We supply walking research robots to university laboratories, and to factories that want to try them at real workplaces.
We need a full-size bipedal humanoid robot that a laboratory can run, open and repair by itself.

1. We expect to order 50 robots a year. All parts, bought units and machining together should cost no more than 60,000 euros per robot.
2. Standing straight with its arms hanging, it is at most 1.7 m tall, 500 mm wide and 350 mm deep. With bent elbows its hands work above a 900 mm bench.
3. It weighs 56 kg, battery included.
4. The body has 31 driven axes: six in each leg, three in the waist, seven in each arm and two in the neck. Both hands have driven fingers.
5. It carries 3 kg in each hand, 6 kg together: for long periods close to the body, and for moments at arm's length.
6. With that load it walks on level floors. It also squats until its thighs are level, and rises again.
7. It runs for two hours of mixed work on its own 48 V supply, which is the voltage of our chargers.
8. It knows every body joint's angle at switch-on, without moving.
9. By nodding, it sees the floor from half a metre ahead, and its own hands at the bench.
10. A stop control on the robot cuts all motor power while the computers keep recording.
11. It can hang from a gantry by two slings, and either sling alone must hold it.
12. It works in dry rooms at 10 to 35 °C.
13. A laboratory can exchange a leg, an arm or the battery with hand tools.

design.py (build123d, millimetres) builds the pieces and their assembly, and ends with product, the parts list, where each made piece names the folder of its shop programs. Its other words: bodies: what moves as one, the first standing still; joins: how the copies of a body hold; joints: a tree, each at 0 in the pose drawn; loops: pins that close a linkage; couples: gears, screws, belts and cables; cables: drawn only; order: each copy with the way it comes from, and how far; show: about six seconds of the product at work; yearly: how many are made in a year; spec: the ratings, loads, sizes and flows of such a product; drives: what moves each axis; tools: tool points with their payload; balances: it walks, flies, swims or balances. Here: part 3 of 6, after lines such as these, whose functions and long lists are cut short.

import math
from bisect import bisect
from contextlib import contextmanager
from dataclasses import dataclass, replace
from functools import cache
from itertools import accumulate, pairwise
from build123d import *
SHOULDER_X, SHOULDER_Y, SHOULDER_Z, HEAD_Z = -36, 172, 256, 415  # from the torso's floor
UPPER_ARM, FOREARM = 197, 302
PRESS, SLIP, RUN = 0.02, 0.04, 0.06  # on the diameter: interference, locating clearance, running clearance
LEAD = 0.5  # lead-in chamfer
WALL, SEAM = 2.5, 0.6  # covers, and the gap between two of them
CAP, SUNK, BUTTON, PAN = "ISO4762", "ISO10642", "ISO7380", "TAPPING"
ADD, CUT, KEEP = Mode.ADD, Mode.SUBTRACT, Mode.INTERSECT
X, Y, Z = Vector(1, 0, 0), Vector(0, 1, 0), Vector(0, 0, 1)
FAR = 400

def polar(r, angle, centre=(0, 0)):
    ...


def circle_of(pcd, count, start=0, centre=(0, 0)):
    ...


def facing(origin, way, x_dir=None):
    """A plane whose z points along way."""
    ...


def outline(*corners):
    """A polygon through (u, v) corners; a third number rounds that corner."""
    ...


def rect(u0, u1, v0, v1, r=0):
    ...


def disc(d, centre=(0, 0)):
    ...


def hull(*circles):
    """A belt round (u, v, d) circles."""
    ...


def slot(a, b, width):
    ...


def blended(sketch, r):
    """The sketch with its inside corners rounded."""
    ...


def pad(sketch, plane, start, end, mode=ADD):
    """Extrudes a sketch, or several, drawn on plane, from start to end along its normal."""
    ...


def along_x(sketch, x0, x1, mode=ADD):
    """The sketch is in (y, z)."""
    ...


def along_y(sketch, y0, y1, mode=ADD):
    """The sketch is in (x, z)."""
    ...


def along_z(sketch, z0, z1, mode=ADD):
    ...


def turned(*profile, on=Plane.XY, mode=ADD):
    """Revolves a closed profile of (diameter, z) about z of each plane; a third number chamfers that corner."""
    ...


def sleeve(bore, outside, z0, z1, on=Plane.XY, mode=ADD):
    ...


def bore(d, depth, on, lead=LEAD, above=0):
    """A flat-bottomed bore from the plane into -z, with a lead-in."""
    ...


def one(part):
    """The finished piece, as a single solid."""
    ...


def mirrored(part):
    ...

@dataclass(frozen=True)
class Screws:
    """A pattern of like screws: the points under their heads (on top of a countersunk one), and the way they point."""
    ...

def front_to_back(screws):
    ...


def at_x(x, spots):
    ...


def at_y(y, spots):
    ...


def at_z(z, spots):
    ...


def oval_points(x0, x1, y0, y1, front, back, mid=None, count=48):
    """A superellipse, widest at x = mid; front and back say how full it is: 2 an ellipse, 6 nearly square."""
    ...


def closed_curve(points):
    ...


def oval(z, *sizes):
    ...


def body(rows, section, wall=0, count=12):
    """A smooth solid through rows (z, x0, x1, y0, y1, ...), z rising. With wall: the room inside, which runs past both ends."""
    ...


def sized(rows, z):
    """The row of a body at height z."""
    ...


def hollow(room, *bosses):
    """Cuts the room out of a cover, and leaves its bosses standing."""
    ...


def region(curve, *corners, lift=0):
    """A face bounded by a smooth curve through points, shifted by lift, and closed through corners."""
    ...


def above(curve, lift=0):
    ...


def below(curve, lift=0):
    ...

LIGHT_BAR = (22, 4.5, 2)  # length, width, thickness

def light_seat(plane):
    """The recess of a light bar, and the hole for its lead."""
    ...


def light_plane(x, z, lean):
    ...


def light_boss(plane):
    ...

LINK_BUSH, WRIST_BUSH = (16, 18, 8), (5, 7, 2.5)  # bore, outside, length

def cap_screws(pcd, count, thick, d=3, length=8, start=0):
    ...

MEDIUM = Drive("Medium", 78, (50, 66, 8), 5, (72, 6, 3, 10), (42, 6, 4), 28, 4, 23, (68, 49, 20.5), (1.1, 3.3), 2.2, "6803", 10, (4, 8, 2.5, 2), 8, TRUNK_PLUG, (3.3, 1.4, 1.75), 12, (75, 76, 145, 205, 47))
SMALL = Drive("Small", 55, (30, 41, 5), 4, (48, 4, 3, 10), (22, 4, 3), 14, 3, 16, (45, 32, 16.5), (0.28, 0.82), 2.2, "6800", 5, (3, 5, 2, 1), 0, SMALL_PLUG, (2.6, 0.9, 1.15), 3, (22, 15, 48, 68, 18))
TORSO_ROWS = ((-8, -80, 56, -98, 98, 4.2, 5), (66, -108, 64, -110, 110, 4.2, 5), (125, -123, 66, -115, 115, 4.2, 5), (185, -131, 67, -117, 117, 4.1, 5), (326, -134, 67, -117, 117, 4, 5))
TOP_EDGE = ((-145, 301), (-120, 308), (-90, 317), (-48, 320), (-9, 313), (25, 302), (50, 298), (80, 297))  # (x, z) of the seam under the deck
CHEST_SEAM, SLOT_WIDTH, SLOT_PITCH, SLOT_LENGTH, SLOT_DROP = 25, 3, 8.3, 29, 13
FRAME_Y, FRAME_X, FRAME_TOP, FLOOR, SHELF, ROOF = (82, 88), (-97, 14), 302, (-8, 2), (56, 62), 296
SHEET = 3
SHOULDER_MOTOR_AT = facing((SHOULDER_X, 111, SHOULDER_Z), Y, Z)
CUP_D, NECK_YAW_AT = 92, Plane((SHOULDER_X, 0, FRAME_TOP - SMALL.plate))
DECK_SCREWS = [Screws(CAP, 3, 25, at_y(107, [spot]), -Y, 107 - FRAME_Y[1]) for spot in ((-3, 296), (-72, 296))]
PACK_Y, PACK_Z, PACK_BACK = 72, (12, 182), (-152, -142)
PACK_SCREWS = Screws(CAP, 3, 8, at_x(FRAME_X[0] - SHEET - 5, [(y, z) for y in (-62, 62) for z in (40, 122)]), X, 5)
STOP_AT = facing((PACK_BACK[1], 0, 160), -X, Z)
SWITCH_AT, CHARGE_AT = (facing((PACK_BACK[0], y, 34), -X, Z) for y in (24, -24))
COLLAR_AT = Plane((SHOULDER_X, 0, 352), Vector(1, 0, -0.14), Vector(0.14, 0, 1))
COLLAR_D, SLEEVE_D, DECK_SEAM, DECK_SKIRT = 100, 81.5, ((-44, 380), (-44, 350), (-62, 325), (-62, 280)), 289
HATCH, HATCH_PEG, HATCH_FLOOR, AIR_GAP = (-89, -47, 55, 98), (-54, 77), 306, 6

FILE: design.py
def make_back_pack():
    (low, high), (deep, shallow) = PACK_Z, PACK_BACK
    def case(wall):
        return outline((-70, low + wall), (deep + wall, low + wall, 10 - wall), (deep + wall, 110, 20), (shallow + wall, 138, 20), (shallow + wall, high - wall, 6 - wall), (-70, high - wall))

    with BuildPart() as pack:
        along_y(case(0), -PACK_Y, PACK_Y)
        fillet(pack.edges().filter_by(lambda e: abs(e.center().Y) > 1 and e.center().X < -71), 4)
        along_y(case(WALL) + rect(-71, 0, low + WALL, high - WALL), WALL - PACK_Y, PACK_Y - WALL, CUT)
        add(body(TORSO_ROWS, oval, -0.4), mode=CUT)
        along_x([disc(10, p[1:]) for p in PACK_SCREWS.points[::2]], deep + 1, FRAME_X[0] - SHEET)
        along_x([disc(10, p[1:]) for p in PACK_SCREWS.points[1::2]], deep + 6, FRAME_X[0] - SHEET)
        PACK_SCREWS.holes(60)
        bore(16.4, 4, [STOP_AT, SWITCH_AT, CHARGE_AT], 0)
        along_x([slot((y, 52), (y, 102), SLOT_WIDTH) for y in range(-40, 41, 10)], -FAR, deep + 4, CUT)
    return one(pack.part)

def deck_body(wall):
    """A skirt inside the torso's rim, a lip on it, and the slope up to the collar. The gap in front lets the air out."""
    _, x0, x1, y0, y1, *full = sized(TORSO_ROWS, 300)
    edge = Edge.make_spline([Vector(p) for p in TOP_EDGE])
    skirt, lip = (oval_points(x0 + gap, x1 - AIR_GAP - gap, y0 + gap, y1 - gap, *full, (x0 + x1) / 2) for gap in (WALL + 0.8 + wall, 0.3))
    over = lambda ring, lift: [(x, y, edge.closest_points(Edge.make_line((x, 0), (x, FAR)))[0].Y + lift) for x, y in ring]
    r = COLLAR_D / 2 - 1 - wall / 2
    collar = [COLLAR_AT.from_local_coords((x, y, -4 - wall)) for x, y in oval_points(-r, r, -r, r, 2, 2)]
    rings = [at_z(DECK_SKIRT - 1, skirt), over(skirt, 2), collar] if wall else [at_z(DECK_SKIRT, skirt), over(skirt, 0.7), over(lip, 0.8), over(lip, 2.3), collar]
    return Solid.make_loft([closed_curve(ring) for ring in rings], ruled=True)


@cache
def deck_shell():
    with BuildPart() as deck:
        add(deck_body(0))
        turned((0, -9), (COLLAR_D - 0.6, -9), (COLLAR_D - 0.6, -3), (COLLAR_D, 0, 0.6), (0, 0), on=COLLAR_AT)
        hollow(deck_body(WALL), *[b for s in DECK_SCREWS for screws in (s, s.other_side()) for b in screws.bosses(9, -8, screws.grip)])
        turned((0, -20), (COLLAR_D - 5, -20), (COLLAR_D - 5, 2), (0, 2), on=COLLAR_AT, mode=CUT)
        along_y(disc(CUP_D + 1, (SHOULDER_X, SHOULDER_Z)), -FAR, FAR, CUT)
        for screws in DECK_SCREWS:
            screws.holes(8)
            screws.other_side().holes(8)
    return deck.part


def hatch_plan(gap):
    back, front, near, far = HATCH
    return rect(back - gap, front + gap, near - gap, far + gap, 8 + gap)


def make_deck(front):
    way = 1 if front else -1
    with BuildPart() as deck:
        add(deck_shell())
        along_y(outline(*[(x + way * SEAM / 2, z) for x, z in DECK_SEAM], (way * FAR, 280), (way * FAR, 380)), -FAR, FAR, KEEP)
        along_z([hatch_plan(SEAM), hatch_plan(SEAM).mirror(Plane.XZ)], HATCH_FLOOR, FAR, CUT)
        if front:  # the bars of the air outlet
            _, x0, x1, _, y1, full, _ = sized(TORSO_ROWS, 300)
            reach = lambda y: (x0 + x1) / 2 + ((x1 - x0) / 2 - WALL - 0.7) * (1 - (abs(y) / (y1 - WALL - 0.7)) ** full) ** (1 / full)
            along_z([rect(reach(y) - 7.5, reach(abs(y) + 1), y - 1, y + 1) for y in range(-84, 85, 7)], DECK_SKIRT + 0.5, 296)
    return one(deck.part)


def make_deck_hatch():
    """Over a lifting eye; its split peg snaps into the torso's roof, and is ramped to let go under a pull of about 15 N."""
    x, y = HATCH_PEG
    with BuildPart() as hatch:
        add(deck_shell())
        along_z(hatch_plan(0), HATCH_FLOOR, FAR, KEEP)
        add(Solid.make_cylinder(3.9, 70, Plane((x, y, FRAME_TOP))) & deck_body(1))
        turned((0, ROOF - 4), (5, ROOF - 4), (7.1, ROOF - 1), (5.6, ROOF - 0.2), (5.6, FRAME_TOP), (0, FRAME_TOP), on=Plane((x, y, 0)))
        along_z(rect(x - 1, x + 1, y - 5, y + 5), ROOF - 4, FRAME_TOP + 8, CUT)
        along_z([rect(x - 5, x + 5, y + side * 2.2, y + side * 5) for side in (1, -1)], ROOF - 4, FRAME_TOP, CUT)  # flats, to pass the hole
    return one(hatch.part)


# ---------------------------------------------------------------- Neck and head (origin on the neck pitch axis)
NECK_DROP = HEAD_Z - NECK_YAW_AT.origin.Z
NECK_PITCH_AT = facing((0, 20, 0), Y, Z)
NECK_BASE_AT, NECK_GRIP, HEAD_ARM = Plane((0, 0, -NECK_DROP)), 6, 6
SLEEVE_SCREWS = [Screws(CAP, 3, 18, [(side * 29, 23, -44)], -X * side, 29 - 18) for side in (1, -1)]
# z, back, front, sides, fullness in front and behind, x of the widest line
HEAD_ROWS = (
    (-46, -40, 95, -45, 45, 2.7, 2.3, 30), (-24, -50, 106, -57, 57, 3.3, 2.3, 30), (10, -55, 113, -68, 68, 3.6, 2.2, 30), (56, -60, 117, -75, 75, 3.6, 2.15, 30),
    (78, -61, 120, -76, 76, 3.5, 2.15, 30), (102, -59, 130, -76, 76, 3.2, 2.2, 30), (123, -57, 133, -76, 76, 3.1, 2.2, 30),
)
HEAD_RINGS, CROWN_Z, CROWN_RISE = 20, 123, 16
JAW_LINE = ((-70, 10), (-20, 4), (10, -2), (40, -15), (65, -30), (90, -40), (140, -43.5))
GUIDE_TOP = ((-70, 74), (-30, 66), (5, 47), (30, 20), (54, -5), (80, -15), (140, -19.5))
GUIDE_BOTTOM = ((-70, 55), (-30, 50), (3, 39), (24, 18), (42, -7), (57, -36), (62, -60))
FACE = (0, -38), (30, -32), (50, -8), (58, 25), (60, 56), (53, 76), (33, 83), (0, 84)
EYE_Y, EYE_Z, LENS_D, BEZEL = 28, 52, 17, (3.5, 0.8)  # the rim round the face: width, height
BROW, BROW_TILT, PANE, BROW_LEDGE = (86, 11), 20, 1.5, 1.5  # the slot in the brow's underside, and how far it looks down
BROW_AT = facing((121, 0, 93.7), X.rotate(Axis.Y, BROW_TILT), Y)  # the window's outer face
CAMERA_PLATE_Z, GLUE = 72, 0.08
HEAD_SCREWS = Screws(BUTTON, 3, 10, at_z(CAMERA_PLATE_Z + SHEET, [(-8, 18), (8, 18), (0, -4)]), -Z, SHEET)
LEDGE_SCREWS = Screws(PAN, 2.9, 9.5, at_z(CAMERA_PLATE_Z + SHEET, [(x, y) for x in (-7, 62) for y in (-61, 61)]), -Z, SHEET)
CROWN_SCREWS = Screws(PAN, 2.9, 9.5, at_z(CROWN_Z + 1, [(88, y) for y in (-52, 52)]), -Z, 2.5)
HEAD_LIGHTS = [facing((30, y, CAMERA_PLATE_Z - LIGHT_BAR[2]), -Z) for y in (58, -58)]  # they shine on the light guide from inside
STEREO_CAMERA, SPEAKER = (84, 100, 80, 30), (84, 28, 6)  # back, front, width, height; x, diameter, height
DEPTH_CAMERA, DEPTH_AT = (71, 14, 11), BROW_AT.offset(-PANE - BROW_LEDGE - 0.3)  # width, height, depth; its lenses lie on the slot's middle line
DEPTH_SCREWS = Screws(BUTTON, 3, 8, at_z(-DEPTH_CAMERA[2] - SHEET, [(u, 0) for u in (-30, 30)]), Z, SHEET)
MOUNT_SCREWS = Screws(PAN, 2.9, 9.5, at_z(CAMERA_PLATE_Z, [(104, y) for y in (-22.5, 22.5)]), Z, SHEET)
STEREO_SCREWS = Screws(SUNK, 3, 8, at_z(CAMERA_PLATE_Z + SHEET, [(88, y) for y in (-12, 12)]), -Z, SHEET)


def make_neck_post():
    floor, face = SMALL.face - NECK_DROP, NECK_PITCH_AT.origin.Y
    with BuildPart() as post:
        along_y(disc(SMALL.d + 3) + rect(-18, 18, floor, 0), face, face + SMALL.plate)
        along_y(rect(-18, 18, floor, -36), face, face + 6.5)
        along_z(rect(-18, 18, 0, face + 6.5) + disc(36), floor, floor + NECK_GRIP)
        SMALL.coupling(NECK_BASE_AT, NECK_GRIP, kind=CAP)
        SMALL.mounting(NECK_PITCH_AT)
        for screws in SLEEVE_SCREWS:
            screws.threads()
    return one(post.part)


def make_head_bracket():
    face = NECK_PITCH_AT.origin.Y + SMALL.face
    with BuildPart() as bracket:
        along_y(disc(33) + rect(-13, 13, 0, CAMERA_PLATE_Z), face, face + HEAD_ARM)
        along_x(outline((-10, CAMERA_PLATE_Z), (-10, CAMERA_PLATE_Z - 8), (face, CAMERA_PLATE_Z - 8), (face, CAMERA_PLATE_Z)), -13, 13)
        SMALL.coupling(NECK_PITCH_AT, HEAD_ARM)
        HEAD_SCREWS.threads(through=8)
    return one(bracket.part)


def make_neck_sleeve(front):
    r, screws, way = SLEEVE_D, SLEEVE_SCREWS[not front], 1 if front else -1
    outside = [(r + 11, -76), (r + 6, -60), (r + 1.5, -44), (r, -25), (r, 8)]
    with BuildPart() as half:
        with BuildSketch(Plane.XZ):
            with BuildLine():
                outer = Spline([(d / 2, z) for d, z in outside])
                inner = Spline([(d / 2 - 2, z) for d, z in outside])
                Line(outer @ 0, inner @ 0)
                Line(outer @ 1, inner @ 1)
            make_face()
        revolve(axis=Axis.Z)
        add([b & Solid.make_cylinder(r / 2 - 0.7, 40, Plane.XY.offset(-60)) for b in screws.bosses(9, -8, screws.grip)])
        along_z(rect(way * SEAM / 2 - 6, way * FAR, -FAR, FAR), -FAR, FAR, KEEP)
        screws.holes(10)
    return one(half.part)


def face_plan(grow):
    half = [Vector(y, z) + Vector(y, z - 23).normalized() * grow for y, z in FACE]
    return Face(closed_curve(half + [Vector(-p.X, p.Y) for p in half[-2:0:-1]]))


def brow_plan(inset=0):
    width, height = BROW
    return slot(((height - width) / 2, 0), ((width - height) / 2, 0), height - 2 * inset)


@cache
def head_shell():
    ledges = [Solid.make_box(14, 30, 9, Plane((x - 7, y - 15 + math.copysign(10, y), z - SHEET - 9))) for x, y, z in LEDGE_SCREWS.points]
    lugs = [Solid.make_box(12, 40, 9, Plane((x - 6, y - 20 + math.copysign(15, y), z - CROWN_SCREWS.grip - 9))) for x, y, z in CROWN_SCREWS.points]
    with BuildPart() as shell:
        add(body(HEAD_ROWS, oval, 0, HEAD_RINGS))
        add(Solid.extrude(Plane.YZ.offset(70) * face_plan(BEZEL[0]), X * 80) & body(HEAD_ROWS, oval, -BEZEL[1], HEAD_RINGS))
        frame = Solid.extrude(BROW_AT.offset(-PANE - BROW_LEDGE) * brow_plan(-2), BROW_AT.z_dir * 14)
        hollow(body(HEAD_ROWS, oval, WALL, HEAD_RINGS), *ledges, *lugs, frame)
        along_y(above(JAW_LINE), -FAR, FAR, KEEP)
    return shell.part


def make_head_shell():
    with BuildPart() as shell:
        add(head_shell())
        along_y(above(GUIDE_TOP, GLUE), -FAR, FAR, KEEP)
        along_x(face_plan(GLUE), 70, FAR, CUT)
        pad(brow_plan(), BROW_AT, -PANE, 20, CUT)
        pad(brow_plan(BROW_LEDGE), BROW_AT, -8, 0, CUT)
        along_y([slot((x, 78), (x, 64 - 0.5 * x), 2.4) for x in range(3, 29, 5)], -FAR, FAR, CUT)
        LEDGE_SCREWS.threads()
        CROWN_SCREWS.threads()
    return one(shell.part)


def make_light_guide():
    with BuildPart() as guide:
        add(head_shell())
        along_y(below(GUIDE_TOP) - region(GUIDE_BOTTOM, (-70, -60), lift=GLUE), -FAR, FAR, KEEP)
        along_x(face_plan(GLUE), 70, FAR, CUT)
    return one(guide.part)


def make_nape():
    with BuildPart() as nape:
        add(head_shell())
        along_y(region(GUIDE_BOTTOM, (-70, -60)), -FAR, FAR, KEEP)
    return one(nape.part)


def make_face_plate():
    with BuildPart() as plate:
        add(body(HEAD_ROWS, oval, 1.2, HEAD_RINGS))
        add(body(HEAD_ROWS, oval, 1.2 + WALL, HEAD_RINGS), mode=CUT)
        along_x(face_plan(0) - [disc(LENS_D, (y, EYE_Z)) for y in (EYE_Y, -EYE_Y)], 70, FAR, KEEP)
    return one(plate.part)


def make_brow_window():
    """A flat pane of cast acrylic, in the black grade that passes infrared."""
    with BuildPart() as window:
        along_z(brow_plan(0.2), -PANE, 0)
    return one(window.part)


def crown_body(inset, drop):
    _, x0, x1, y0, y1, front, back, mid = HEAD_ROWS[-1]
    rings = []
    for share in (1, 0.85, 0.68, 0.5, 0.3, 0.1):
        z = CROWN_Z + CROWN_RISE * (1 - share**2) - drop
        rings.append(oval(z, mid + (x0 + inset - mid) * share, mid + (x1 - inset - mid) * share, (y0 + inset) * share, (y1 - inset) * share, 2 + (front - 2) * share, 2 + (back - 2) * share, mid))
    return Solid.make_loft(rings)


def make_crown():
    x, d, _ = SPEAKER
    with BuildPart() as crown:
        add(crown_body(0.4, -0.05))
        seat = Solid.make_cylinder(d / 2 + 2, 20, Plane((x, 0, CROWN_Z + 3)))
        hollow(crown_body(3, WALL), seat)
        add(CROWN_SCREWS.bosses(10, -3.5, CROWN_SCREWS.grip))
        along_z(disc(d - 4, (x, 0)), CROWN_Z, CROWN_Z + 6, CUT)
        along_z([slot((x + u, -v), (x + u, v), 1.6) for u, v in ((-9, 4), (-6, 8), (-3, 10), (0, 10.5), (3, 10), (6, 8), (9, 4))], CROWN_Z, FAR, CUT)
        CROWN_SCREWS.holes(14)
    return one(crown.part)


def make_camera_plate():
    edge = [(-13, 64.5, 3), (20, 69, 20), (68, 68, 4), (80, 45, 8), (109, 34, 4)]
    with BuildPart() as plate:
        along_z(outline(*edge, *[(x, -y, r) for x, y, r in edge[::-1]]), CAMERA_PLATE_Z, CAMERA_PLATE_Z + SHEET)
        along_z([rect(20, 76, side * 5, side * 50, 10) for side in (1, -1)], 0, FAR, CUT)
        for screws in (HEAD_SCREWS, LEDGE_SCREWS, MOUNT_SCREWS, STEREO_SCREWS):
            screws.holes()
    return one(plate.part)


def make_depth_camera():
    """z = 0 is its front."""
    width, height, depth = DEPTH_CAMERA
    with BuildPart() as camera:
        along_z(rect(-width / 2, width / 2, -height / 2, height / 2, 2), -depth, 0)
        DEPTH_SCREWS.threads()
    return one(camera.part)


def make_camera_mount():
    """It stands on the camera plate, and holds the depth camera close behind its window"""
    (width, height, depth), floor = DEPTH_CAMERA, CAMERA_PLATE_Z + SHEET
    with BuildPart() as mount:
        pad(rect(-width / 2, width / 2, -30, height / 2, 2), DEPTH_AT, -depth - SHEET, -depth)
        along_z(rect(0, FAR, -FAR, FAR), 0, floor, CUT)
        along_z(rect(95, 108, -28, 28, 2), floor, floor + 10)
        DEPTH_SCREWS.on(DEPTH_AT).holes()
        MOUNT_SCREWS.threads()
    return one(mount.part)


def make_stereo_camera():
    back, front, width, height = STEREO_CAMERA
    with BuildPart() as camera:
        along_x(rect(-width / 2, width / 2, CAMERA_PLATE_Z - height, CAMERA_PLATE_Z, 3), back, front)
        along_x([disc(14, (y, EYE_Z)) for y in (EYE_Y, -EYE_Y)], front, front + 6)
        STEREO_SCREWS.threads()
    return one(camera.part)

# ---------------------------------------------------------------- Shoulder (origin where its three axes meet)
DRUM_D, DRUM, SADDLE_D, SADDLE_BLEND, SADDLE_GRIP = 88, (-36, 28), 78, 4.5, 9
SADDLE_AT = facing((0, SHOULDER_MOTOR_AT.origin.Y - SHOULDER_Y, 0), Y, X)
SHOULDER_ROLL_AT = facing((DRUM[1] - MEDIUM.plate, 0, 0), X, Y)
CLAMP_SCREWS = Screws(CAP, 2.5, 10, at_y(6, [(x, z) for x in (-20, 10) for z in (-41.6, 41.6)]), -Y, 6)
DRUM_CAP_AT, DRUM_CAP = facing((DRUM[0], 0, 0), -X, Y), 11
GROMMET = (12, 16, 19, 2, 1.5)  # its bore, the hole, which a trunk plug passes, its outside, the wall, each lip
DRUM_CAP_SCREWS = Screws(CAP, 2.5, 8, at_z(3, circle_of(83.2, 8, 22.5)), -Z, 3)
ARM_PLAN, ARM_BASE, ARM_YOKE_FRONT, ARM_YOKE_R = (-42, 44, -45, 45, 30), (-63, -54), 43, 42
SHOULDER_CAP, ELBOW_CAP = (78, 4), (74, 4)
SHOULDER_CAP_AT = facing((ARM_YOKE_FRONT, 0, 0), X, Z)
SHOULDER_CAP_SCREWS = Screws(SUNK, 3, 10, at_z(SHOULDER_CAP[1], [polar(31, a) for a in (0, 90, 270)]), -Z, SHOULDER_CAP[1])
ARM_YAW_AT = Plane((0, 0, ARM_BASE[0] - MEDIUM.face), -X, Z)
ARM_YOKE_GRIP, ARM_BASE_GRIP = 8, ARM_BASE[1] - ARM_BASE[0]
ARM_BASE_SCREWS = Screws(BUTTON, 3, 6, at_z(ARM_BASE[1], [(x, 37) for x in (-17, 9)]), -Z, 0)  # in spare holes on the base's outer rim
ARM_HEAD_SCREWS = Screws(SUNK, 3, 12, at_z(ARM_YAW_AT.origin.Z + MEDIUM.plate, [(x, y) for x in (-29.5, 31) for y in (-33, 33)]), -Z, MEDIUM.plate)
EAR, EAR_R, ELBOW_D, ELBOW_DRUM, ELBOW_FOOT = (35, 43), 38.5, 84, (-44, 34), -49
ELBOW_MOTOR_AT = facing((0, ELBOW_DRUM[1] - MEDIUM.plate, 0), Y, Z)  # from the elbow axis
ELBOW_CAP_AT, ELBOW_CAP_SCREWS = facing((0, EAR[1], -UPPER_ARM), Y, Z), cap_screws(60, 4, ELBOW_CAP[1], 3, 10)
ARM_LIGHT, ARM_SWELL, ARM_VENT = light_plane(ARM_PLAN[1], -91, 0), 6, (5.5, (-22, -109))
ARM_WELL = (-1.5, 4), (-1.5, -4), (1.5, -4), (3.2, 0), (1.5, 4)  # centres of its corners; the light's lead runs round the drive
PLUG_CATCH = (4.5, 12)  # the holes in the drum that the plug's barbs catch in and are pressed back through: diameter, distance from the rim
TWIST_AT, TWIST_GRIP = Plane((0, 0, ELBOW_FOOT - SMALL.face)), 6.5
ELBOW_THRUST, ELBOW_BACKING = (35, 52, 4), 2  # as at the hip, a thrust bearing shares the forearm's tilting moment with the twist drive's bearing


def make_shoulder_saddle():
    face, bore_d = SADDLE_AT.origin.Y + MEDIUM.face, MEDIUM.d + 0.3
    with BuildPart() as saddle:
        along_x(disc(DRUM_D), -60, 60)
        along_y(disc(SADDLE_D), face, 0)
        fillet(saddle.edges().filter_by(GeomType.BSPLINE), SADDLE_BLEND)
        along_z(rect(*DRUM, -FAR, 0), -FAR, FAR, KEEP)
        along_x(disc(DRUM_D - 1), SHOULDER_ROLL_AT.origin.X, DRUM[1])
        along_x(disc(bore_d), DRUM[0], SHOULDER_ROLL_AT.origin.X, CUT)
        MEDIUM.mounting(SHOULDER_ROLL_AT)
        MEDIUM.coupling(SADDLE_AT, SADDLE_GRIP, 20, CAP)
        along_x(slot((face + 12, 0), (-30, 0), 8.4), DRUM[0], 2, CUT)  # cable way
        CLAMP_SCREWS.threads()
        replace(DRUM_CAP_SCREWS, points=[p for p in DRUM_CAP_SCREWS.points if p[0] < 0]).on(DRUM_CAP_AT).threads()
    return one(saddle.part)


def make_shoulder_clamp():
    with BuildPart() as clamp:
        along_x(disc(DRUM_D) - disc(MEDIUM.d + 0.3) - rect(-FAR, 0, -FAR, FAR), DRUM[0], SHOULDER_ROLL_AT.origin.X - 0.2)
        CLAMP_SCREWS.holes()
        along_y([slot(p[::2], (p[0], 1.2 * p[2]), 6.2) for p in CLAMP_SCREWS.points], CLAMP_SCREWS.points[0][1], FAR, CUT)
        replace(DRUM_CAP_SCREWS, points=[p for p in DRUM_CAP_SCREWS.points if p[0] > 0]).on(DRUM_CAP_AT).threads()
    return one(clamp.part)


def make_grommet(way, hole, outside, wall, lip):
    with BuildPart() as grommet:
        turned((way, -wall - lip, 0.5), (outside, -wall - lip, 0.8), (outside, -wall), (hole, -wall), (hole, 0), (outside, 0), (outside, lip, 0.8), (way, lip, 0.5))
    return one(grommet.part)


def make_drum_cap():
    with BuildPart() as cap:
        turned((MEDIUM.d - 4, 0), (DRUM_D - 1, 0), (DRUM_D - 1, DRUM_CAP, 2.5), (GROMMET[1], DRUM_CAP, 0.3), (GROMMET[1], DRUM_CAP - GROMMET[3]), (MEDIUM.d - 4, DRUM_CAP - GROMMET[3]))
        DRUM_CAP_SCREWS.holes()
        along_z([slot(p[:2], (1.2 * p[0], 1.2 * p[1]), 6.4) for p in DRUM_CAP_SCREWS.points], DRUM_CAP_SCREWS.grip, DRUM_CAP, CUT)
        along_z(rect(-FAR, -30, -4.2, 4.2), 0, 7, CUT)  # cable notch
    return one(cap.part)


def make_shoulder_yoke():
    (bottom, floor), back = ARM_BASE, DRUM[1] + 1
    with BuildPart() as yoke:
        along_z(rect(*ARM_PLAN), bottom, -bottom)
        along_x(disc(2 * ARM_YOKE_R), 0, 60)
        junction = [e for e in yoke.edges() if e.geom_type != GeomType.LINE and (e @ 0.5).X < 50 and Vertex(e @ 0.5).distance_to(Edge.make_line(-X * FAR, X * FAR)) < ARM_YOKE_R + 0.01]
        fillet(junction, SADDLE_BLEND)
        along_x(rect(-FAR, FAR, 0, FAR) - disc(2 * ARM_YOKE_R), -FAR, FAR, CUT)
        along_y([outline((-FAR, floor), (back, floor, 6.5), (back, FAR), (-FAR, FAR)), rect(ARM_YOKE_FRONT, FAR, -FAR, FAR)], -FAR, FAR, CUT)
        MEDIUM.coupling(ARM_YAW_AT, ARM_BASE_GRIP, kind=CAP)
        bore(54, ARM_YOKE_FRONT - back - ARM_YOKE_GRIP, facing((ARM_YOKE_FRONT, 0, 0), X), 0)
        MEDIUM.coupling(SHOULDER_ROLL_AT, ARM_YOKE_GRIP)
        SHOULDER_CAP_SCREWS.on(SHOULDER_CAP_AT).threads()
        ARM_BASE_SCREWS.threads(through=ARM_BASE_GRIP)
    return one(yoke.part)


def make_arm_head():
    with BuildPart() as head:
        along_z(rect(*ARM_PLAN), ARM_YAW_AT.origin.Z, ARM_YAW_AT.origin.Z + MEDIUM.plate - 1)
        along_z(offset(rect(*ARM_PLAN), -2, mode=Mode.PRIVATE), ARM_YAW_AT.origin.Z, ARM_YAW_AT.origin.Z + MEDIUM.plate)
        MEDIUM.mounting(ARM_YAW_AT)
        ARM_HEAD_SCREWS.holes()
    return one(head.part)


def make_upper_arm():
    back, front, inner, outer, corner = ARM_PLAN
    top, elbow = ARM_YAW_AT.origin.Z, (0, -UPPER_ARM)
    waist = -UPPER_ARM + 14
    with BuildPart() as arm:
        add(Solid.make_loft([Pos(0, 0, z) * rect(back - swell, front, inner, outer + swell / 2, corner).outer_wire() for z, swell in ((waist, 2), (-135, ARM_SWELL), (top, 0))]))
        along_y(outline((front + 1, -124), (27, -136, 30), (15, -152, 10.5), (15, waist - 1), (front + 1, waist - 1)), -FAR, FAR, CUT)
        along_y(disc(ELBOW_D + 2.4, elbow), -FAR, EAR[0], CUT)
        along_y(disc(2 * EAR_R + 3, elbow), EAR[1], FAR, CUT)
        along_y(outline(elbow, polar(80, 128, elbow), polar(80, 180, elbow)), EAR[0], FAR, CUT)
        along_y(disc(2 * EAR_R, elbow), *EAR)
        along_y(rect(-FAR, 0, -FAR, waist + 8), -FAR, EAR[0], CUT)
        along_z(hull(*((*centre, MEDIUM.d - 2) for centre in ARM_WELL)), top - MEDIUM.length - 0.6, top, CUT)
        along_z(hull((-14, -14, 48), (-14, 7, 48), (0, 19, 22), (0, -26, 22)), waist, top, CUT)
        MEDIUM.coupling(ELBOW_MOTOR_AT.shift_origin(ELBOW_MOTOR_AT.origin - Z * UPPER_ARM), EAR[1] - EAR[0])
        ELBOW_CAP_SCREWS.on(ELBOW_CAP_AT).threads(through=EAR[1] - EAR[0])
        along_y(slot((-14, -138), (-17, -149), 8), -FAR, -20, CUT)  # cable way
        along_x(disc(*ARM_VENT), 0, FAR, CUT)
        ARM_HEAD_SCREWS.threads()
        light_seat(ARM_LIGHT)
    return one(arm.part)


# ---------------------------------------------------------------- Elbow and forearm (origin on the elbow axis)
def make_elbow_drum():
    with BuildPart() as drum:
        along_y(disc(ELBOW_D), *ELBOW_DRUM)
        along_y(blended(disc(ELBOW_D) + outline((-36, -20), (-30, ELBOW_FOOT, 2), (28, ELBOW_FOOT), (26, -20)), 8.5), ELBOW_DRUM[0] + 10, ELBOW_DRUM[1])
        bore(MEDIUM.d + 0.3, ELBOW_MOTOR_AT.origin.Y - ELBOW_DRUM[0], facing((0, ELBOW_DRUM[0], 0), -Y))
        MEDIUM.mounting(ELBOW_MOTOR_AT, lead=0)  # the drum's bore leads the drive in
        along_z(disc(31), ELBOW_FOOT + TWIST_GRIP, FAR, CUT)  # for the screwdriver
        sleeve(SMALL.shoulder, ELBOW_THRUST[1] + 0.4, ELBOW_FOOT, TWIST_AT.origin.Z + SMALL.plate + ELBOW_BACKING + ELBOW_THRUST[2], mode=CUT)
        SMALL.coupling(TWIST_AT, TWIST_GRIP, kind=CAP)
        along_x(disc(PLUG_CATCH[0], (ELBOW_DRUM[0] + PLUG_CATCH[1], 0)), -FAR, FAR, CUT)
    return one(drum.part)


def make_elbow_plug():
    r, catch, half, thick = MEDIUM.d / 2, 1.8 - PLUG_CATCH[1], 8, 1.9
    with BuildPart() as plug:
        turned((MEDIUM.d - 4, -6), (MEDIUM.d, -6, LEAD), (MEDIUM.d, 0), (ELBOW_D - 1, 0), (ELBOW_D - 1, WALL, 1), (0, WALL), (0, 0), (MEDIUM.d - 4, 0))
        along_y(rect(-FAR, FAR, -FAR, 0), -half - 1.5, half + 1.5, CUT)
        along_z((disc(2 * r - 0.2) - disc(2 * (r - thick) - 0.2)) & rect(-FAR, FAR, -half, half), catch - 3.5, 0)  # the two spring arms
        for k in (1, -1):
            along_y(outline((k * (r - 0.5), catch), (k * (r + 0.9), catch), (k * (r + 0.9), catch - 0.8), (k * (r - 0.1), catch - 3.5), (k * (r - 0.5), catch - 3.5)), -1.1, 1.1)
        along_z([slot((-18, 0), (0, 0), 20), slot((0, -26), (0, 26), 8)], -1, FAR, CUT)  # cable ways, alike for either arm
    return one(plug.part)


FOREARM_ROWS = ((-308, -27, 27, -12, 14, 3.5, 3.5), (-275, -31, 31, -24, 29, 3, 3), (-235, -35, 35, -33, 40, 2.7, 2.7), (-195, -38, 38, -41, 45, 2.5, 2.5), (-140, -40, 40, -48, 49, 2.5, 2.5), (-80, -38, 38, -47, 47, 2.5, 2.5), (-54, -36, 36, -46, 46, 2.5, 2.5))
FOREARM_HEAD, WRIST_MOTOR_Z, WRIST_MOTOR_X = -60, -143, 13.5
WRIST_MOTOR_AT = facing((WRIST_MOTOR_X, 0, WRIST_MOTOR_Z), -X, Y)
WRIST_CRANK, WRIST_CRANK_THICK, WRIST_ROD, ROCKER_Z, ROCKER, WRIST_LEVER = 15, 4, WRIST_BUSH[2], -260, (4.5, 10.5), 22
WRIST_BALL = (9, 4.5, 6.5, 4, 5, (7, 1.2))  # ball, neck, stand, thread, its length, hexagon
WRIST_BALL_X, WRIST_PRONG, WRIST_PIN, ROCKER_PIN = ROCKER[1] + WRIST_BALL[2], (15, 21), 4, (6, 40)
POD_ROWS, POD_SCREW_Y = ((8, 97, 88), (26, 93, 87), (42, 84, 83), (53, 74, 74), (62.5, 61, 61)), 35  # x, width, height
POD_SCREWS = Screws(CAP, 3, 35, at_x(41, [(y, WRIST_MOTOR_Z) for y in (-POD_SCREW_Y, POD_SCREW_Y)]), -X, 41 - WRIST_MOTOR_X)
PANEL_EAR, POD_SEAT = 17, 26  # the pod screws clamp pod, cover and side panel; where each ends
POD_RING = 46  # the seam round its vents
FOREARM_HEAD_SCREWS = Screws(SUNK, 3, 16, at_z(TWIST_AT.origin.Z + SMALL.plate, [(7, y) for y in (-34, 34)]), -Z, TWIST_AT.origin.Z + SMALL.plate - FOREARM_HEAD)
FOREARM_SCREWS = Screws(CAP, 3, 16, at_x(9.5, [(-33.5, -110), (33.5, -110), (-27, -182), (29, -182)]), -X, 9.5)
STRIP_SCREWS, STRIP_EAR = Screws(PAN, 2.2, 9.5, at_x(27, [(y, -68.5) for y in (-28.5, 28.5)]), -X, 3), 7  # into an ear on each side panel
PANEL_TIP_SCREW = Screws(PAN, 2.2, 6.5, at_x(30.3, [(16.5, -263)]), -X, 1.8)  # holds the outer panel's tip down, beside the wrist's arch
STRIP_SEAM = (21, -104)  # on the front cover, from its top to the pod
STRIP_EDGE = ((33, -64), (28, -100), (24, -150), (20, -192), (14, -235), (11, -275))  # (y, z) of the side panels' edge
WRIST_ARCH = {1: -241, -1: -274}
FOREARM_LIGHT, FOREARM_INLET = light_plane(33.7, -247, 5.5), (-16, -74)


def make_forearm_head():
    with BuildPart() as head:
        along_z(rect(-31.5, 31.5, -41, 41, 28), FOREARM_HEAD, TWIST_AT.origin.Z + SMALL.plate)
        bore(SMALL.d + 0.3, TWIST_AT.origin.Z - FOREARM_HEAD, facing((0, 0, FOREARM_HEAD), -Z))
        SMALL.mounting(TWIST_AT, thrust=True)
        FOREARM_HEAD_SCREWS.holes()
        front_to_back(FOREARM_HEAD_SCREWS).holes()
    return one(head.part)


def make_forearm_frame(tapped):
    """The plain half is the front of the left forearm and the rear of the right one; the tapped half is its mirror image."""
    web, twist_end = WRIST_MOTOR_X - SMALL.plate, TWIST_AT.origin.Z - SMALL.length - 8
    with BuildPart() as frame:
        along_x(outline((-39, FOREARM_HEAD), (-39, -160, 20), (-30, -190, 10), (-7, -231, 10), (-7, -237), (7, -237), (7, -233, 4), (33, -190, 10), (39, -160, 20), (39, FOREARM_HEAD)), 0, WRIST_MOTOR_X)
        along_x(rect(-28.5, 28.5, twist_end, 0, 4.5), -1, FAR, CUT)
        along_x(rect(-22, 23, -FAR, -100) + disc(54, (0, WRIST_MOTOR_Z)) + rect(-FAR, FAR, -FAR, -190), -1, web, CUT)
        along_x(slot((0, -229), (0, -FOREARM), 14), *WRIST_PRONG)
        along_x(slot((0, -229), (0, -237), 14), web, WRIST_PRONG[0])
        along_x(slot((-14, -181), (14, -181), 14), 0, FAR, CUT)  # cable way
        SMALL.mounting(WRIST_MOTOR_AT)
        along_x([disc(ROCKER_PIN[0] - PRESS, (0, ROCKER_Z)), disc(WRIST_PIN - PRESS, (0, -FOREARM))], 0, FAR, CUT)
        FOREARM_HEAD_SCREWS.threads()
        POD_SCREWS.threads(through=WRIST_MOTOR_X)
        front_to_back(FOREARM_SCREWS).threads(through=WRIST_MOTOR_X) if tapped else FOREARM_SCREWS.holes(5)
    return mirrored(frame.part) if tapped else one(frame.part)


def make_wrist_crank():
    with BuildPart() as crank:
        along_z(hull((0, 0, 33), (WRIST_CRANK, 0, 9)), SMALL.face, SMALL.face + WRIST_CRANK_THICK)
        SMALL.coupling(Plane.XY, WRIST_CRANK_THICK)
        along_z(disc(3, (WRIST_CRANK, 0)), 0, FAR, CUT)
    return one(crank.part)


def make_wrist_rod():
    length = WRIST_MOTOR_Z - ROCKER_Z
    with BuildPart() as rod:
        along_z(blended(slot((0, 0), (length, 0), 8.5) + [disc(11, (x, 0)) for x in (0, length)], 4), 0, WRIST_ROD)
        along_z([disc(WRIST_BUSH[1], (x, 0)) for x in (0, length)], 0, WRIST_ROD, CUT)
    return one(rod.part)


def make_shoulder_screw():
    d, shoulder, top = WRIST_BUSH[0], WRIST_ROD + 0.4, WRIST_ROD + 1.7
    with BuildPart() as screw:
        turned((0, -3.8), (3, -3.8, 0.3), (3, 0), (d, 0), (d, shoulder), (d + 3, shoulder), (d + 3, top, 0.3), (0, top))
        along_z(outline(*circle_of(2.9, 6)), top - 2, FAR, CUT)
    return one(screw.part)


def make_wrist_rocker():
    """z runs along its pin from the forearm's middle, the arm points along x."""
    with BuildPart() as rocker:
        along_z(hull((0, 0, 12), (WRIST_LEVER, 0, 9)), *ROCKER)
        along_z(disc(ROCKER_PIN[0] + 4), 0.15, WRIST_PRONG[0] - 0.15)
        along_z([disc(ROCKER_PIN[0] + RUN), disc(3, (WRIST_CRANK, 0)), disc(WRIST_BALL[3], (WRIST_LEVER, 0))], 0, FAR, CUT)
    return one(rocker.part)


def make_ball_link():
    length = ROCKER_Z + FOREARM
    with BuildPart() as link:
        along_z([slot((0, 0), (length, 0), 7), *(disc(WRIST_BALL[0] + 3, (x, 0)) for x in (0, length))], -1.4, 1.4)
        with Locations((0, 0, 0), (length, 0, 0)):
            Sphere(WRIST_BALL[0] / 2 + 0.03, mode=CUT)
    return one(link.part)


def wrist_arch(side, grow=0):
    return rect(-22.5 - grow, 22.5 + grow, -FAR, WRIST_ARCH[side] + grow, 21 + grow)


@cache
def forearm_shell():
    with BuildPart() as shell:
        add(body(FOREARM_ROWS, oval))
        hollow(body(FOREARM_ROWS, oval, WALL), light_boss(FOREARM_LIGHT))
        for side in WRIST_ARCH:
            along_y(wrist_arch(side), 0, side * FAR, CUT)
    return shell.part


def panel_room(side, gap):
    """What a side panel takes of the forearm's skin."""
    edge = [(side * (y - gap), z + gap * (k == 0)) for k, (y, z) in enumerate(STRIP_EDGE)]
    plan = region(edge, (side * 60, edge[-1][1]), (side * 60, edge[0][1]))
    with BuildPart() as room:
        along_x(plan - rect(gap - POD_SCREW_Y - 6, POD_SCREW_Y + 6 - gap, WRIST_MOTOR_Z - 34 + gap, WRIST_MOTOR_Z + 34 - gap, 33 - gap), -60, 60)
        along_y(wrist_arch(side, 6 - gap), 0, side * FAR, CUT)
    return room.part


def make_forearm_strip(front):
    way = 1 if front else -1
    screws = POD_SCREWS if front else front_to_back(POD_SCREWS)
    with BuildPart() as strip:
        add(forearm_shell())
        along_z(rect(way * SEAM / 2, way * FAR, -FAR, FAR), -FAR, 0, KEEP)
        if front:  # ribs beside the cable notch
            add([Solid.make_box(20, 7, 48, Plane((25, y - 3.5, WRIST_MOTOR_Z - 66))) & body(FOREARM_ROWS, oval, WALL / 2) for y in (-19, 19)])
            add([boss & body(FOREARM_ROWS, oval, WALL / 2) for boss in STRIP_SCREWS.bosses(STRIP_EAR, -10, STRIP_SCREWS.grip)])
        for side in (1, -1):
            add(panel_room(side, SEAM), mode=CUT)
        add([Solid.make_box(40, 10.4, 14, Plane((min(way * PANEL_EAR, way * (PANEL_EAR + 40)), y - 5.2, z - 7))) & body(FOREARM_ROWS, oval, WALL / 2) for _, y, z in screws.points])
        along_x([disc(9.6, p[1:]) for p in screws.points], way * POD_SEAT, way * FAR, CUT)
        along_x(disc(SMALL.d + 2, (0, WRIST_MOTOR_Z)), 0, way * FAR, CUT)
        along_x(slot(*((y, WRIST_MOTOR_Z - way * 30) for y in (-11, 11)), 12), 0, way * FAR, CUT)  # cable notch
        screws.holes()
        if front:
            light_seat(FOREARM_LIGHT)
            STRIP_SCREWS.holes(10)
            boss, end, (x, y, z) = 5.5, PANEL_TIP_SCREW.length + 0.5, PANEL_TIP_SCREW.points[0]
            add(Solid.make_box(4.5, 12, boss, Plane((x - end, y, z - boss / 2))) & body(FOREARM_ROWS, oval, WALL / 2))  # a web to the arch's rim
            add(PANEL_TIP_SCREW.bosses(boss, PANEL_TIP_SCREW.grip, end))
            PANEL_TIP_SCREW.threads()
            y, z = STRIP_SEAM
            add([Solid.make_box(20, SEAM, -z, Plane((25, side * y - SEAM / 2, z))).cut(body(FOREARM_ROWS, oval, SEAM)) for side in (1, -1)], mode=CUT)
    return one(strip.part)


def make_forearm_panel(side):
    with BuildPart() as panel:
        add(forearm_shell())
        add(panel_room(side, 0), mode=KEEP)
        x, y, z = STRIP_SCREWS.points[side > 0]
        ear = Solid.make_box(8, 24, STRIP_EAR, Plane((x - STRIP_SCREWS.grip - 8, y + side * 9 - 12, z - STRIP_EAR / 2)))
        add(ear & body(FOREARM_ROWS, oval, WALL / 2))
        STRIP_SCREWS.threads()
        if side < 0:
            along_y(disc(14, FOREARM_INLET), -FAR, 0, CUT)
        else:
            PANEL_TIP_SCREW.holes(5)
        for screws in (POD_SCREWS, front_to_back(POD_SCREWS)):
            along_x(slot((side * POD_SCREW_Y, WRIST_MOTOR_Z), (side * 41, WRIST_MOTOR_Z), 9), -screws.way.X * WRIST_MOTOR_X, -screws.way.X * PANEL_EAR)
            screws.holes()
    return one(panel.part)


def pod_body(wall):
    return Solid.make_loft([Plane((x - wall, 0, WRIST_MOTOR_Z), Y, X) * Wire.make_ellipse(width / 2 - wall + 0.01, height / 2 - wall) for x, width, height in POD_ROWS])


def make_pod():
    with BuildPart() as pod:
        add(pod_body(2))
        along_x([slot(p[1:], (2 * p[1], p[2]), 9) for p in POD_SCREWS.points], 0, 46, CUT)  # webs to the screw bosses
        room = pod.part
        add(pod_body(0))
        add(room, mode=CUT)
        add(body(FOREARM_ROWS, oval, -0.5), mode=CUT)
        along_x(disc(FAR, (0, WRIST_MOTOR_Z)), 0, 20, CUT)  # blunt tips
        along_x([disc(9, p[1:]) for p in POD_SCREWS.points], POD_SEAT, 46)
        POD_SCREWS.holes(30)
        sleeve(POD_RING, POD_RING + 2 * SEAM, POD_ROWS[-1][0] - 0.5, FAR, facing(Z * WRIST_MOTOR_Z, X), CUT)
        along_x([slot((y, WRIST_MOTOR_Z - 14), (y, WRIST_MOTOR_Z + 14), 2.6) for y in (-13, -6.5, 0, 6.5, 13)], 50, FAR, CUT)
    return one(pod.part)


# ---------------------------------------------------------------- Wrist and hand (origin where the wrist axes meet; the back of the hand looks outward)
CROSS_HALF, FORK_CHEEK, TONGUE = 5, (5.3, 10), (-34, -21, -9)  # tongue: bottom, top, inner side
PALM, PALM_Y, BACK_Y = ((-31, -22, 4), (35, -22, 4), (43, -107, 3), (-38, -107, 3)), (-17, 10), 22
FINGERS = {"index": 32, "middle": 12.5, "ring": -7, "little": -26.5}
KNUCKLE, FINGER_WIDTH, FINGER_R, FINGER_TONGUE, FINGER_PIN, FINGER_PLAY = (9, -116), 17, 8, 9, 3, 0.3

PIN_HOLE, PIN_KNURL = 3.1, (3.18, 3.5)  # each hinge pin holds in its printed fork by a knurl at one end, and can be driven out: diameter, length
FINGER_LINKS, THUMB_LINKS = (42, 50), (52, 46)
# A digit's two tendons lie round one drum on its first link, in which they are knotted, and never leave it: what the spool takes
# in of one it pays out of the other. In the palm the closing one runs over a saddle
TENDON_R, TENDON_KNOT, TENDON_WAY, TENDON_MEETS = 7, 14, 3.2, {1: -5, -1: 128}  # the last: where the opening and the closing one meet the drum
TENDON_SADDLE = (9.4, -102.2, 3)  # its centre and radius
# Two crossed cords tie each digit's joints together, 1:1: they run from drums on the fork that carries the digit, where they are
# knotted behind cross holes, to drums of the same size on its tip, where they are pulled tight and clamped under a screw
CORD_R, DRUM_STEP, CORD_HOLE, CORD_SCREW = 5.5, 1.4, 1.6, Screws(PAN, 2.2, 6.5, [(0, 1.5, -18)], -Y, 0)
THUMB_EYE, THUMB_PINS = 1.5, (3.5, 12, 36)  # the curl tendons cross the swing axis this far above and below the middle; its two pins: from the middle, their lengths
THUMB_PIVOT, THUMB_ROOT, THUMB_Z, THUMB_OPEN = (31, -8), 47, -60, 30  # open, the thumb points 30 degrees above forward
FINGER_CURL, POINTING_CURL, THUMB_CURL = 88, 62, 75
THUMB_SWING = {"left": 40, "right": 0}
SERVO, SPOOL_D, TENDON = (12, 23, 24, 5.5), 8.4, 0.8  # width, length, height, its shaft from the middle; the spool to the middle of the tendon
SERVO_SHAFT, SERVO_FLAT, SERVO_TORQUE = 5, 1.8, (0.2, 0.6)  # torque: rated and peak
SWING_R, SWING_Z, SWING_ANCHOR = (FINGER_WIDTH + TENDON) / 2, 8, 4  # the tendons that swing the thumb lie round its base
SPOOL_SCREW, SPOOL_GROOVES = Screws(CAP, 2, 5, [(0, 0, SERVO_SHAFT + 1.4)], -Z, 1.4), ((1.9, 3.7), (4.7, 6.5))
SERVOS = {**{name: (x, -93) for name, x in FINGERS.items()}, "thumb": (-4, -58), "thumb swing": (-20, -58)}  # shafts
HAND_BOARD, HAND_BOARD_DEPTH, HAND_BOARD_POSTS, HAND_INLET, THUMB_WAY = (6, 19, -72, -40), 5.1, [(17, -69.5), (9, -44)], (16.5, 5.5), 23
WRIST_SCREWS = Screws(SUNK, 3, 20, at_y(BACK_Y, [(x, -28) for x in (-8, 0, 8)]), -Y, BACK_Y - FORK_CHEEK[1])
BACK_SCREWS = Screws(PAN, 2.2, 13, at_y(16, [(33, -42), (36.2, -73), (-29.3, -42), (-31.8, -73)]), -Y, 6)


def make_wrist_cross():
    half = WRIST_PRONG[0] - 0.2
    with BuildPart() as cross:
        along_x(rect(-CROSS_HALF, CROSS_HALF, -CROSS_HALF, CROSS_HALF, 2), -half, half)
        along_y(disc(WRIST_PIN + RUN), -FAR, FAR, CUT)
        bore(WRIST_PIN + RUN, 10.5, [facing((side * half, 0, 0), X * side) for side in (1, -1)], 0)
    return one(cross.part)


def make_wrist_fork():
    (bottom, top, inner), (near, far) = TONGUE, FORK_CHEEK
    with BuildPart() as fork:
        along_y(slot((0, 0), (0, top - 6), 11) + rect(-12, 12, bottom, top), inner, far)
        along_x(rect(-near, near, -17, FAR), -FAR, FAR, CUT)
        along_y(rect(-4, 4, -3.5, 3.5), far, WRIST_LEVER)
        along_x(disc(8.5, (WRIST_LEVER, 0)), -ROCKER[1], ROCKER[1])
        along_x(disc(WRIST_BALL[3], (WRIST_LEVER, 0)), -FAR, FAR, CUT)
        bore(WRIST_PIN - PRESS, far - inner + 1, facing((0, inner, 0), -Y), 0)
        WRIST_SCREWS.threads(through=far - inner)
    return one(fork.part)


def servo_plan(shaft, gap=0):
    width, length, _, offset_z = SERVO
    x, z = shaft
    return rect(x - width / 2 - gap, x + width / 2 + gap, z + offset_z - length / 2 - gap, z + offset_z + length / 2 + gap, 1)


def cord_drums(plane, start):
    """Steps both sides of a joint down to the coupling cords' drums, from start outward; plane is the open link's, at the joint."""
    reach = FINGER_R + 2 * FINGER_PLAY
    ring = rect(-reach, reach, -reach, reach, 3) - disc(2 * CORD_R - TENDON)
    for side in (1, -1):
        pad(ring, Plane(plane.origin, plane.y_dir, plane.x_dir), side * start, side * (start + DRUM_STEP), CUT)


def make_palm():
    inner, outer = PALM_Y
    reach, gap, saddle = FINGER_R + 2 * FINGER_PLAY, FINGER_TONGUE / 2 + FINGER_PLAY, TENDON_SADDLE[:2]
    with BuildPart() as palm:
        along_y(outline(*PALM), inner, outer)
        chamfer(palm.edges().group_by(Axis.Y)[0], 2.5)
        along_x(slot(KNUCKLE, (KNUCKLE[0] - 7, -100), 2 * FINGER_R - 1), -36, 41.5)
        along_y([rect(x - gap, x + gap, -FAR, KNUCKLE[1] + reach) for x in FINGERS.values()], -FAR, FAR, CUT)
        along_x(rect(-FAR, KNUCKLE[0] - FINGER_R - FINGER_PLAY, -FAR, KNUCKLE[1] + reach), -FAR, FAR, CUT)
        along_x([disc(PIN_HOLE, KNUCKLE), disc(CORD_HOLE, (KNUCKLE[0], KNUCKLE[1] + CORD_R)), rect(outer, FAR, KNUCKLE[1] + reach, 0)], -FAR, FAR, CUT)
        for x in FINGERS.values():
            cord_drums(Plane((x, *KNUCKLE)), gap)
        along_y([disc(3, ((a + b) / 2, KNUCKLE[1] + CORD_R)) for a, b in pairwise(FINGERS.values())], KNUCKLE[0] - 1.5, FAR, CUT)  # for the cords' knots
        along_y(rect(THUMB_PIVOT[0] - FINGER_R - 2.5, FAR, THUMB_Z - 10.3, THUMB_Z + 10.3), -FAR, THUMB_PIVOT[1] + FINGER_R + 2, CUT)
        along_z(disc(PIN_HOLE, THUMB_PIVOT), SERVOS["index"][1], 0, CUT)
        along_y([servo_plan(shaft, 0.1) for shaft in SERVOS.values()], outer - SERVO[2], outer, CUT)
        along_y(rect(*HAND_BOARD), outer - HAND_BOARD_DEPTH, outer, CUT)
        along_y(rect(-12.1, 12.1, TONGUE[0] - 0.1, 0), TONGUE[2] - 0.1, outer, CUT)
        along_z(disc(6, HAND_INLET), HAND_BOARD[3] - 1, 0, CUT)
        for x in FINGERS.values():
            along_x(rect(KNUCKLE[0] - TENDON_R, outer, KNUCKLE[1], saddle[1]), x - TENDON_WAY / 2, x + TENDON_WAY / 2, CUT)
            along_x(disc(2 * TENDON_SADDLE[2], saddle), x - 4.5, x + 4.5)
        along_y(rect(THUMB_WAY - 2, THUMB_WAY + 1, THUMB_Z - 9.5, THUMB_Z + 9.5, 1), THUMB_PIVOT[1], outer, CUT)
        BACK_SCREWS.threads()
    return one(palm.part)


def make_hand_back():
    low, high = PALM_Y[1], BACK_Y
    with BuildPart() as back:
        along_y(outline(*PALM), low, high)
        fillet(back.edges().group_by(Axis.Y)[-1], 2.5)
        room = outline((-28, -35), (33, -35), (40, -104.5), (-35.5, -104.5)) - [disc(7, p[::2]) for p in BACK_SCREWS.points] - [disc(3.5, p) for p in HAND_BOARD_POSTS]
        along_y(room - [rect(x - 5, x + 5, z + 11, z + 14) for x, z in SERVOS.values()], low, high - 2, CUT)
        along_y([rect(x - 6, x + 6, -110, -104) for x in FINGERS.values()], low, high - 5, CUT)  # tendon ways
        along_y(rect(-14.5, 14.5, -46, 0, 3) - rect(-14, 14, -45.5, 1, 2.5), high - 0.5, high, CUT)
        WRIST_SCREWS.holes()
        BACK_SCREWS.holes(10)
    return one(back.part)


def make_servo_case():
    with BuildPart() as case:
        along_z(Rot(0, 0, -90) * servo_plan((0, 0)), -SERVO[2], 0)
        along_z(disc(5.1), -4, 0, CUT)
    return one(case.part)


def make_servo_shaft():
    with BuildPart() as shaft:
        turned((0, -4), (5, -4), (5, SERVO_SHAFT, 0.3), (0, SERVO_SHAFT))
        along_z(rect(SERVO_FLAT, 5, -5, 5), 0.5, SERVO_SHAFT, CUT)
        SPOOL_SCREW.threads()
    return one(shaft.part)


def make_spool():
    """Two grooves: the closing and the opening tendon. It sits on the flat of the servo's shaft.

    The tendons' ends are led up the notch, pulled tight, taken round the spool's screw and clamped under its head.
    """
    root, rim, seat, top, notch = SPOOL_D - TENDON, SPOOL_D + 2.5, SPOOL_SCREW.points[0][2], 7.5, 1.1
    flat = SERVO_FLAT + PRESS
    with BuildPart() as spool:
        turned((0, 0.9), (rim, 0.9), *[(d, z) for low, high in SPOOL_GROOVES for d, z in ((rim, low), (root, low), (root, high), (rim, high))], (rim, top), (0, top))
        along_z((disc(5 + SLIP) & rect(-5, flat, -5, 5)) + [disc(2 * notch, (flat - notch, y)) for y in (-1.7, 1.7)], 0, SERVO_SHAFT, CUT)  # the corners are relieved for the cutter
        SPOOL_SCREW.holes(3)
        along_z(slot((root / 2 + notch - 0.2, 0), (rim, 0), 2 * notch), 0, top, CUT)
        along_z(rect(0, rim, -notch, notch), seat, top, CUT)
    return one(spool.part)


def make_hand_board():
    with BuildPart() as board:
        width, length = HAND_BOARD[1] - HAND_BOARD[0] - 0.6, HAND_BOARD[3] - HAND_BOARD[2] - 0.6
        along_z(rect(-width / 2, width / 2, -length / 2, length / 2), 0, 5)
    return one(board.part)


def finger_root(d):
    """The tongue and its pin hole; a link hangs along -z from its pin, and curls toward -y."""
    along_x(hull((0, 0, d), (0, -12, 2 * FINGER_R - 1)) - disc(FINGER_PIN + FINGER_PLAY), -FINGER_TONGUE / 2, FINGER_TONGUE / 2)


def make_hinge_pin(length):
    """Its knurled end is at the top; drawn smooth."""
    d, knurl = PIN_KNURL
    with BuildPart() as pin:
        turned((0, 0), (FINGER_PIN, 0, 0.3), (FINGER_PIN, length - knurl - 0.3), (d, length - knurl), (d, length, 0.3), (0, length))
    return one(pin.part)


def cord_lean(length):
    """The angle between a link and the coupling cords that cross in it."""
    return math.degrees(math.asin(2 * CORD_R / length))


def make_finger_link(length):
    reach, half = FINGER_R + 2 * FINGER_PLAY, FINGER_WIDTH / 2
    with BuildPart() as link:
        along_z(rect(-half, half, -FINGER_R, FINGER_R, 3), -length - FINGER_R, -reach)
        along_x(rect(-FAR, FAR, -length, 0) + disc(2 * FINGER_R - 0.2, (0, -length)), -FAR, FAR, KEEP)
        along_y(rect(-FINGER_TONGUE / 2 - FINGER_PLAY, FINGER_TONGUE / 2 + FINGER_PLAY, -FAR, reach - length), -FAR, FAR, CUT)
        finger_root(2 * FINGER_R - 0.2)
        along_x(disc(2 * reach + 0.4) - disc(2 * TENDON_R - TENDON), -TENDON_WAY / 2, TENDON_WAY / 2, CUT)
        along_z(disc(2), -TENDON_KNOT, -FINGER_R, CUT)
        along_y(disc(3.6, (0, -TENDON_KNOT)), -FAR, 2, CUT)
        y, z = polar(CORD_R, -cord_lean(length))
        crossing = [slot((k * y, z), (-k * y, -length - z), 2) & rect(-FAR, FAR, -length, -reach) for k in (1, -1)]
        for side in (1, -1):  # the ways of the coupling cords
            for way in crossing:
                along_x(way, side * (FINGER_TONGUE / 2 - DRUM_STEP), side * (FINGER_TONGUE / 2 + FINGER_PLAY + DRUM_STEP), CUT)
        along_x([disc(PIN_HOLE, (0, -length)), disc(2.4, (0, -length / 2))], -FAR, FAR, CUT)
    return one(link.part)


def make_finger_tip(length):
    reach, half, (_, seat, z) = FINGER_R + 2 * FINGER_PLAY, FINGER_WIDTH / 2, CORD_SCREW.points[0]
    rings = [(-reach, half, FINGER_R, FINGER_R, 3), (-length / 2, half - 0.3, FINGER_R, FINGER_R - 0.5, 4), (6 - length, half - 1.5, 5, 6, 4.5), (1.5 - length, half - 3.5, 2.5, 4.5, 3), (-length, half - 5.5, 0.5, 3, 1.5)]
    with BuildPart() as tip:
        add(Solid.make_loft([Pos(0, 0, z) * rect(-x, x, -pad_side, back, r).outer_wire() for z, x, pad_side, back, r in rings], ruled=True))
        finger_root(2 * FINGER_R - 1)
        cord_drums(Plane.XY, FINGER_TONGUE / 2 - DRUM_STEP)
        along_x(disc(CORD_HOLE, (0, -CORD_R)), -FAR, FAR, CUT)
        along_x(slot((0, -CORD_R), (seat + 1, z + 2), 2), -1, 1, CUT)
        along_y(disc(5.4, (0, z)), seat, FAR, CUT)
        replace(CORD_SCREW, length=CORD_SCREW.length - 0.4).threads()
    return one(tip.part)


def make_thumb_base():
    """Origin on the swing axis."""
    root, gap = THUMB_ROOT - THUMB_PIVOT[0], FINGER_TONGUE / 2 + FINGER_PLAY
    with BuildPart() as base:
        along_z(disc(FINGER_WIDTH) + rect(0, root - FINGER_R - 2 * FINGER_PLAY, -FINGER_WIDTH / 2, FINGER_WIDTH / 2), -10, 10)
        along_y(slot((8, 0), (root, 0), 2 * FINGER_R - 0.2) & rect(0, FAR, -FAR, FAR), -FINGER_WIDTH / 2, FINGER_WIDTH / 2)
        along_z([rect(root - FINGER_R - 2 * FINGER_PLAY, FAR, -gap, gap), disc(FINGER_PIN + FINGER_PLAY)], -FAR, FAR, CUT)
        along_y(disc(PIN_HOLE, (root, 0)), -FAR, FAR, CUT)
        cord_drums(Plane((root, 0, 0), Y, Z), gap)
        along_y([disc(CORD_HOLE, polar(CORD_R, 180 + side * THUMB_OPEN, (root, 0))) for side in (1, -1)], -FAR, FAR, CUT)
        eye = THUMB_EYE + 1  # the curl tendons come in by a fan, and go through the swing axis: swinging does not change their length
        along_z(outline((0, 0), *(polar(FINGER_WIDTH, a) for a in (115, 170, 228))), -eye, eye, CUT)
        along_y(outline((0, -eye), (2.5, -eye), (root - FINGER_R, -CORD_R), (root - FINGER_R, CORD_R), (2.5, eye), (0, eye)), -0.7, 0.7, CUT)
        along_y([rect(SWING_ANCHOR - 0.6, SWING_ANCHOR + 0.6, side * (SWING_Z - 0.6), side * FAR) for side in (1, -1)], -FAR, FAR, CUT)  # the swing tendons are knotted behind these slots
    return one(base.part)

# ---------------------------------------------------------------- Putting it together
PIECES, MAKERS, PLACES, SOCKETS, BODIES = {}, {}, {}, {}, {"pelvis": []}
JOINS, JOINTS, LOOPS, COUPLES, DRIVEN, CABLES, GROUPS, STEPS = [], [], [], [], [], [], [], [[]]
SIDES = {1: "left", -1: "right"}
BRIGHT_STEEL = {"material": "steel", "finish": "steel"}
AL7075, AL6061, STEEL, STAINLESS, BRONZE, NYLON = "aluminium 7075-T6", "aluminium 6061-T6", "alloy steel 42CrMo4", "stainless steel 303", "phosphor bronze", "PA12"
CASE_STEEL, BEARING_STEEL = "case-hardening steel 16MnCr5", "bearing steel 100Cr6"
SATIN, ANODISED, SILVER, GREY, DARK = "aluminium", "black anodised", "#c9cacb paint", "#8e9091 paint", "#55575a paint"


def made(name, material, finish, maker, *sizes):
    PIECES[name] = {"folder": name.lower().replace(" ", "_"), "material": material, "finish": finish}
    MAKERS[name] = (maker, sizes)


def handed(name, material, finish, maker, *sizes):
    """A left piece and its mirror image."""
    made(f"{name} left", material, finish, maker, *sizes)
    made(f"{name} right", material, finish, lambda: mirrored(piece(f"{name} left")))


def bought(name, sold_as, maker, *sizes, **facts):
    PIECES[name] = {"bought": sold_as, **facts}
    MAKERS[name] = (maker, sizes)


@cache
def piece(name):
    maker, sizes = MAKERS[name]
    return maker(*sizes)


def copies(name):
    return [place * piece(name) for place in PLACES[name]]


def listed(v):
    return [round(c, 5) for c in v]
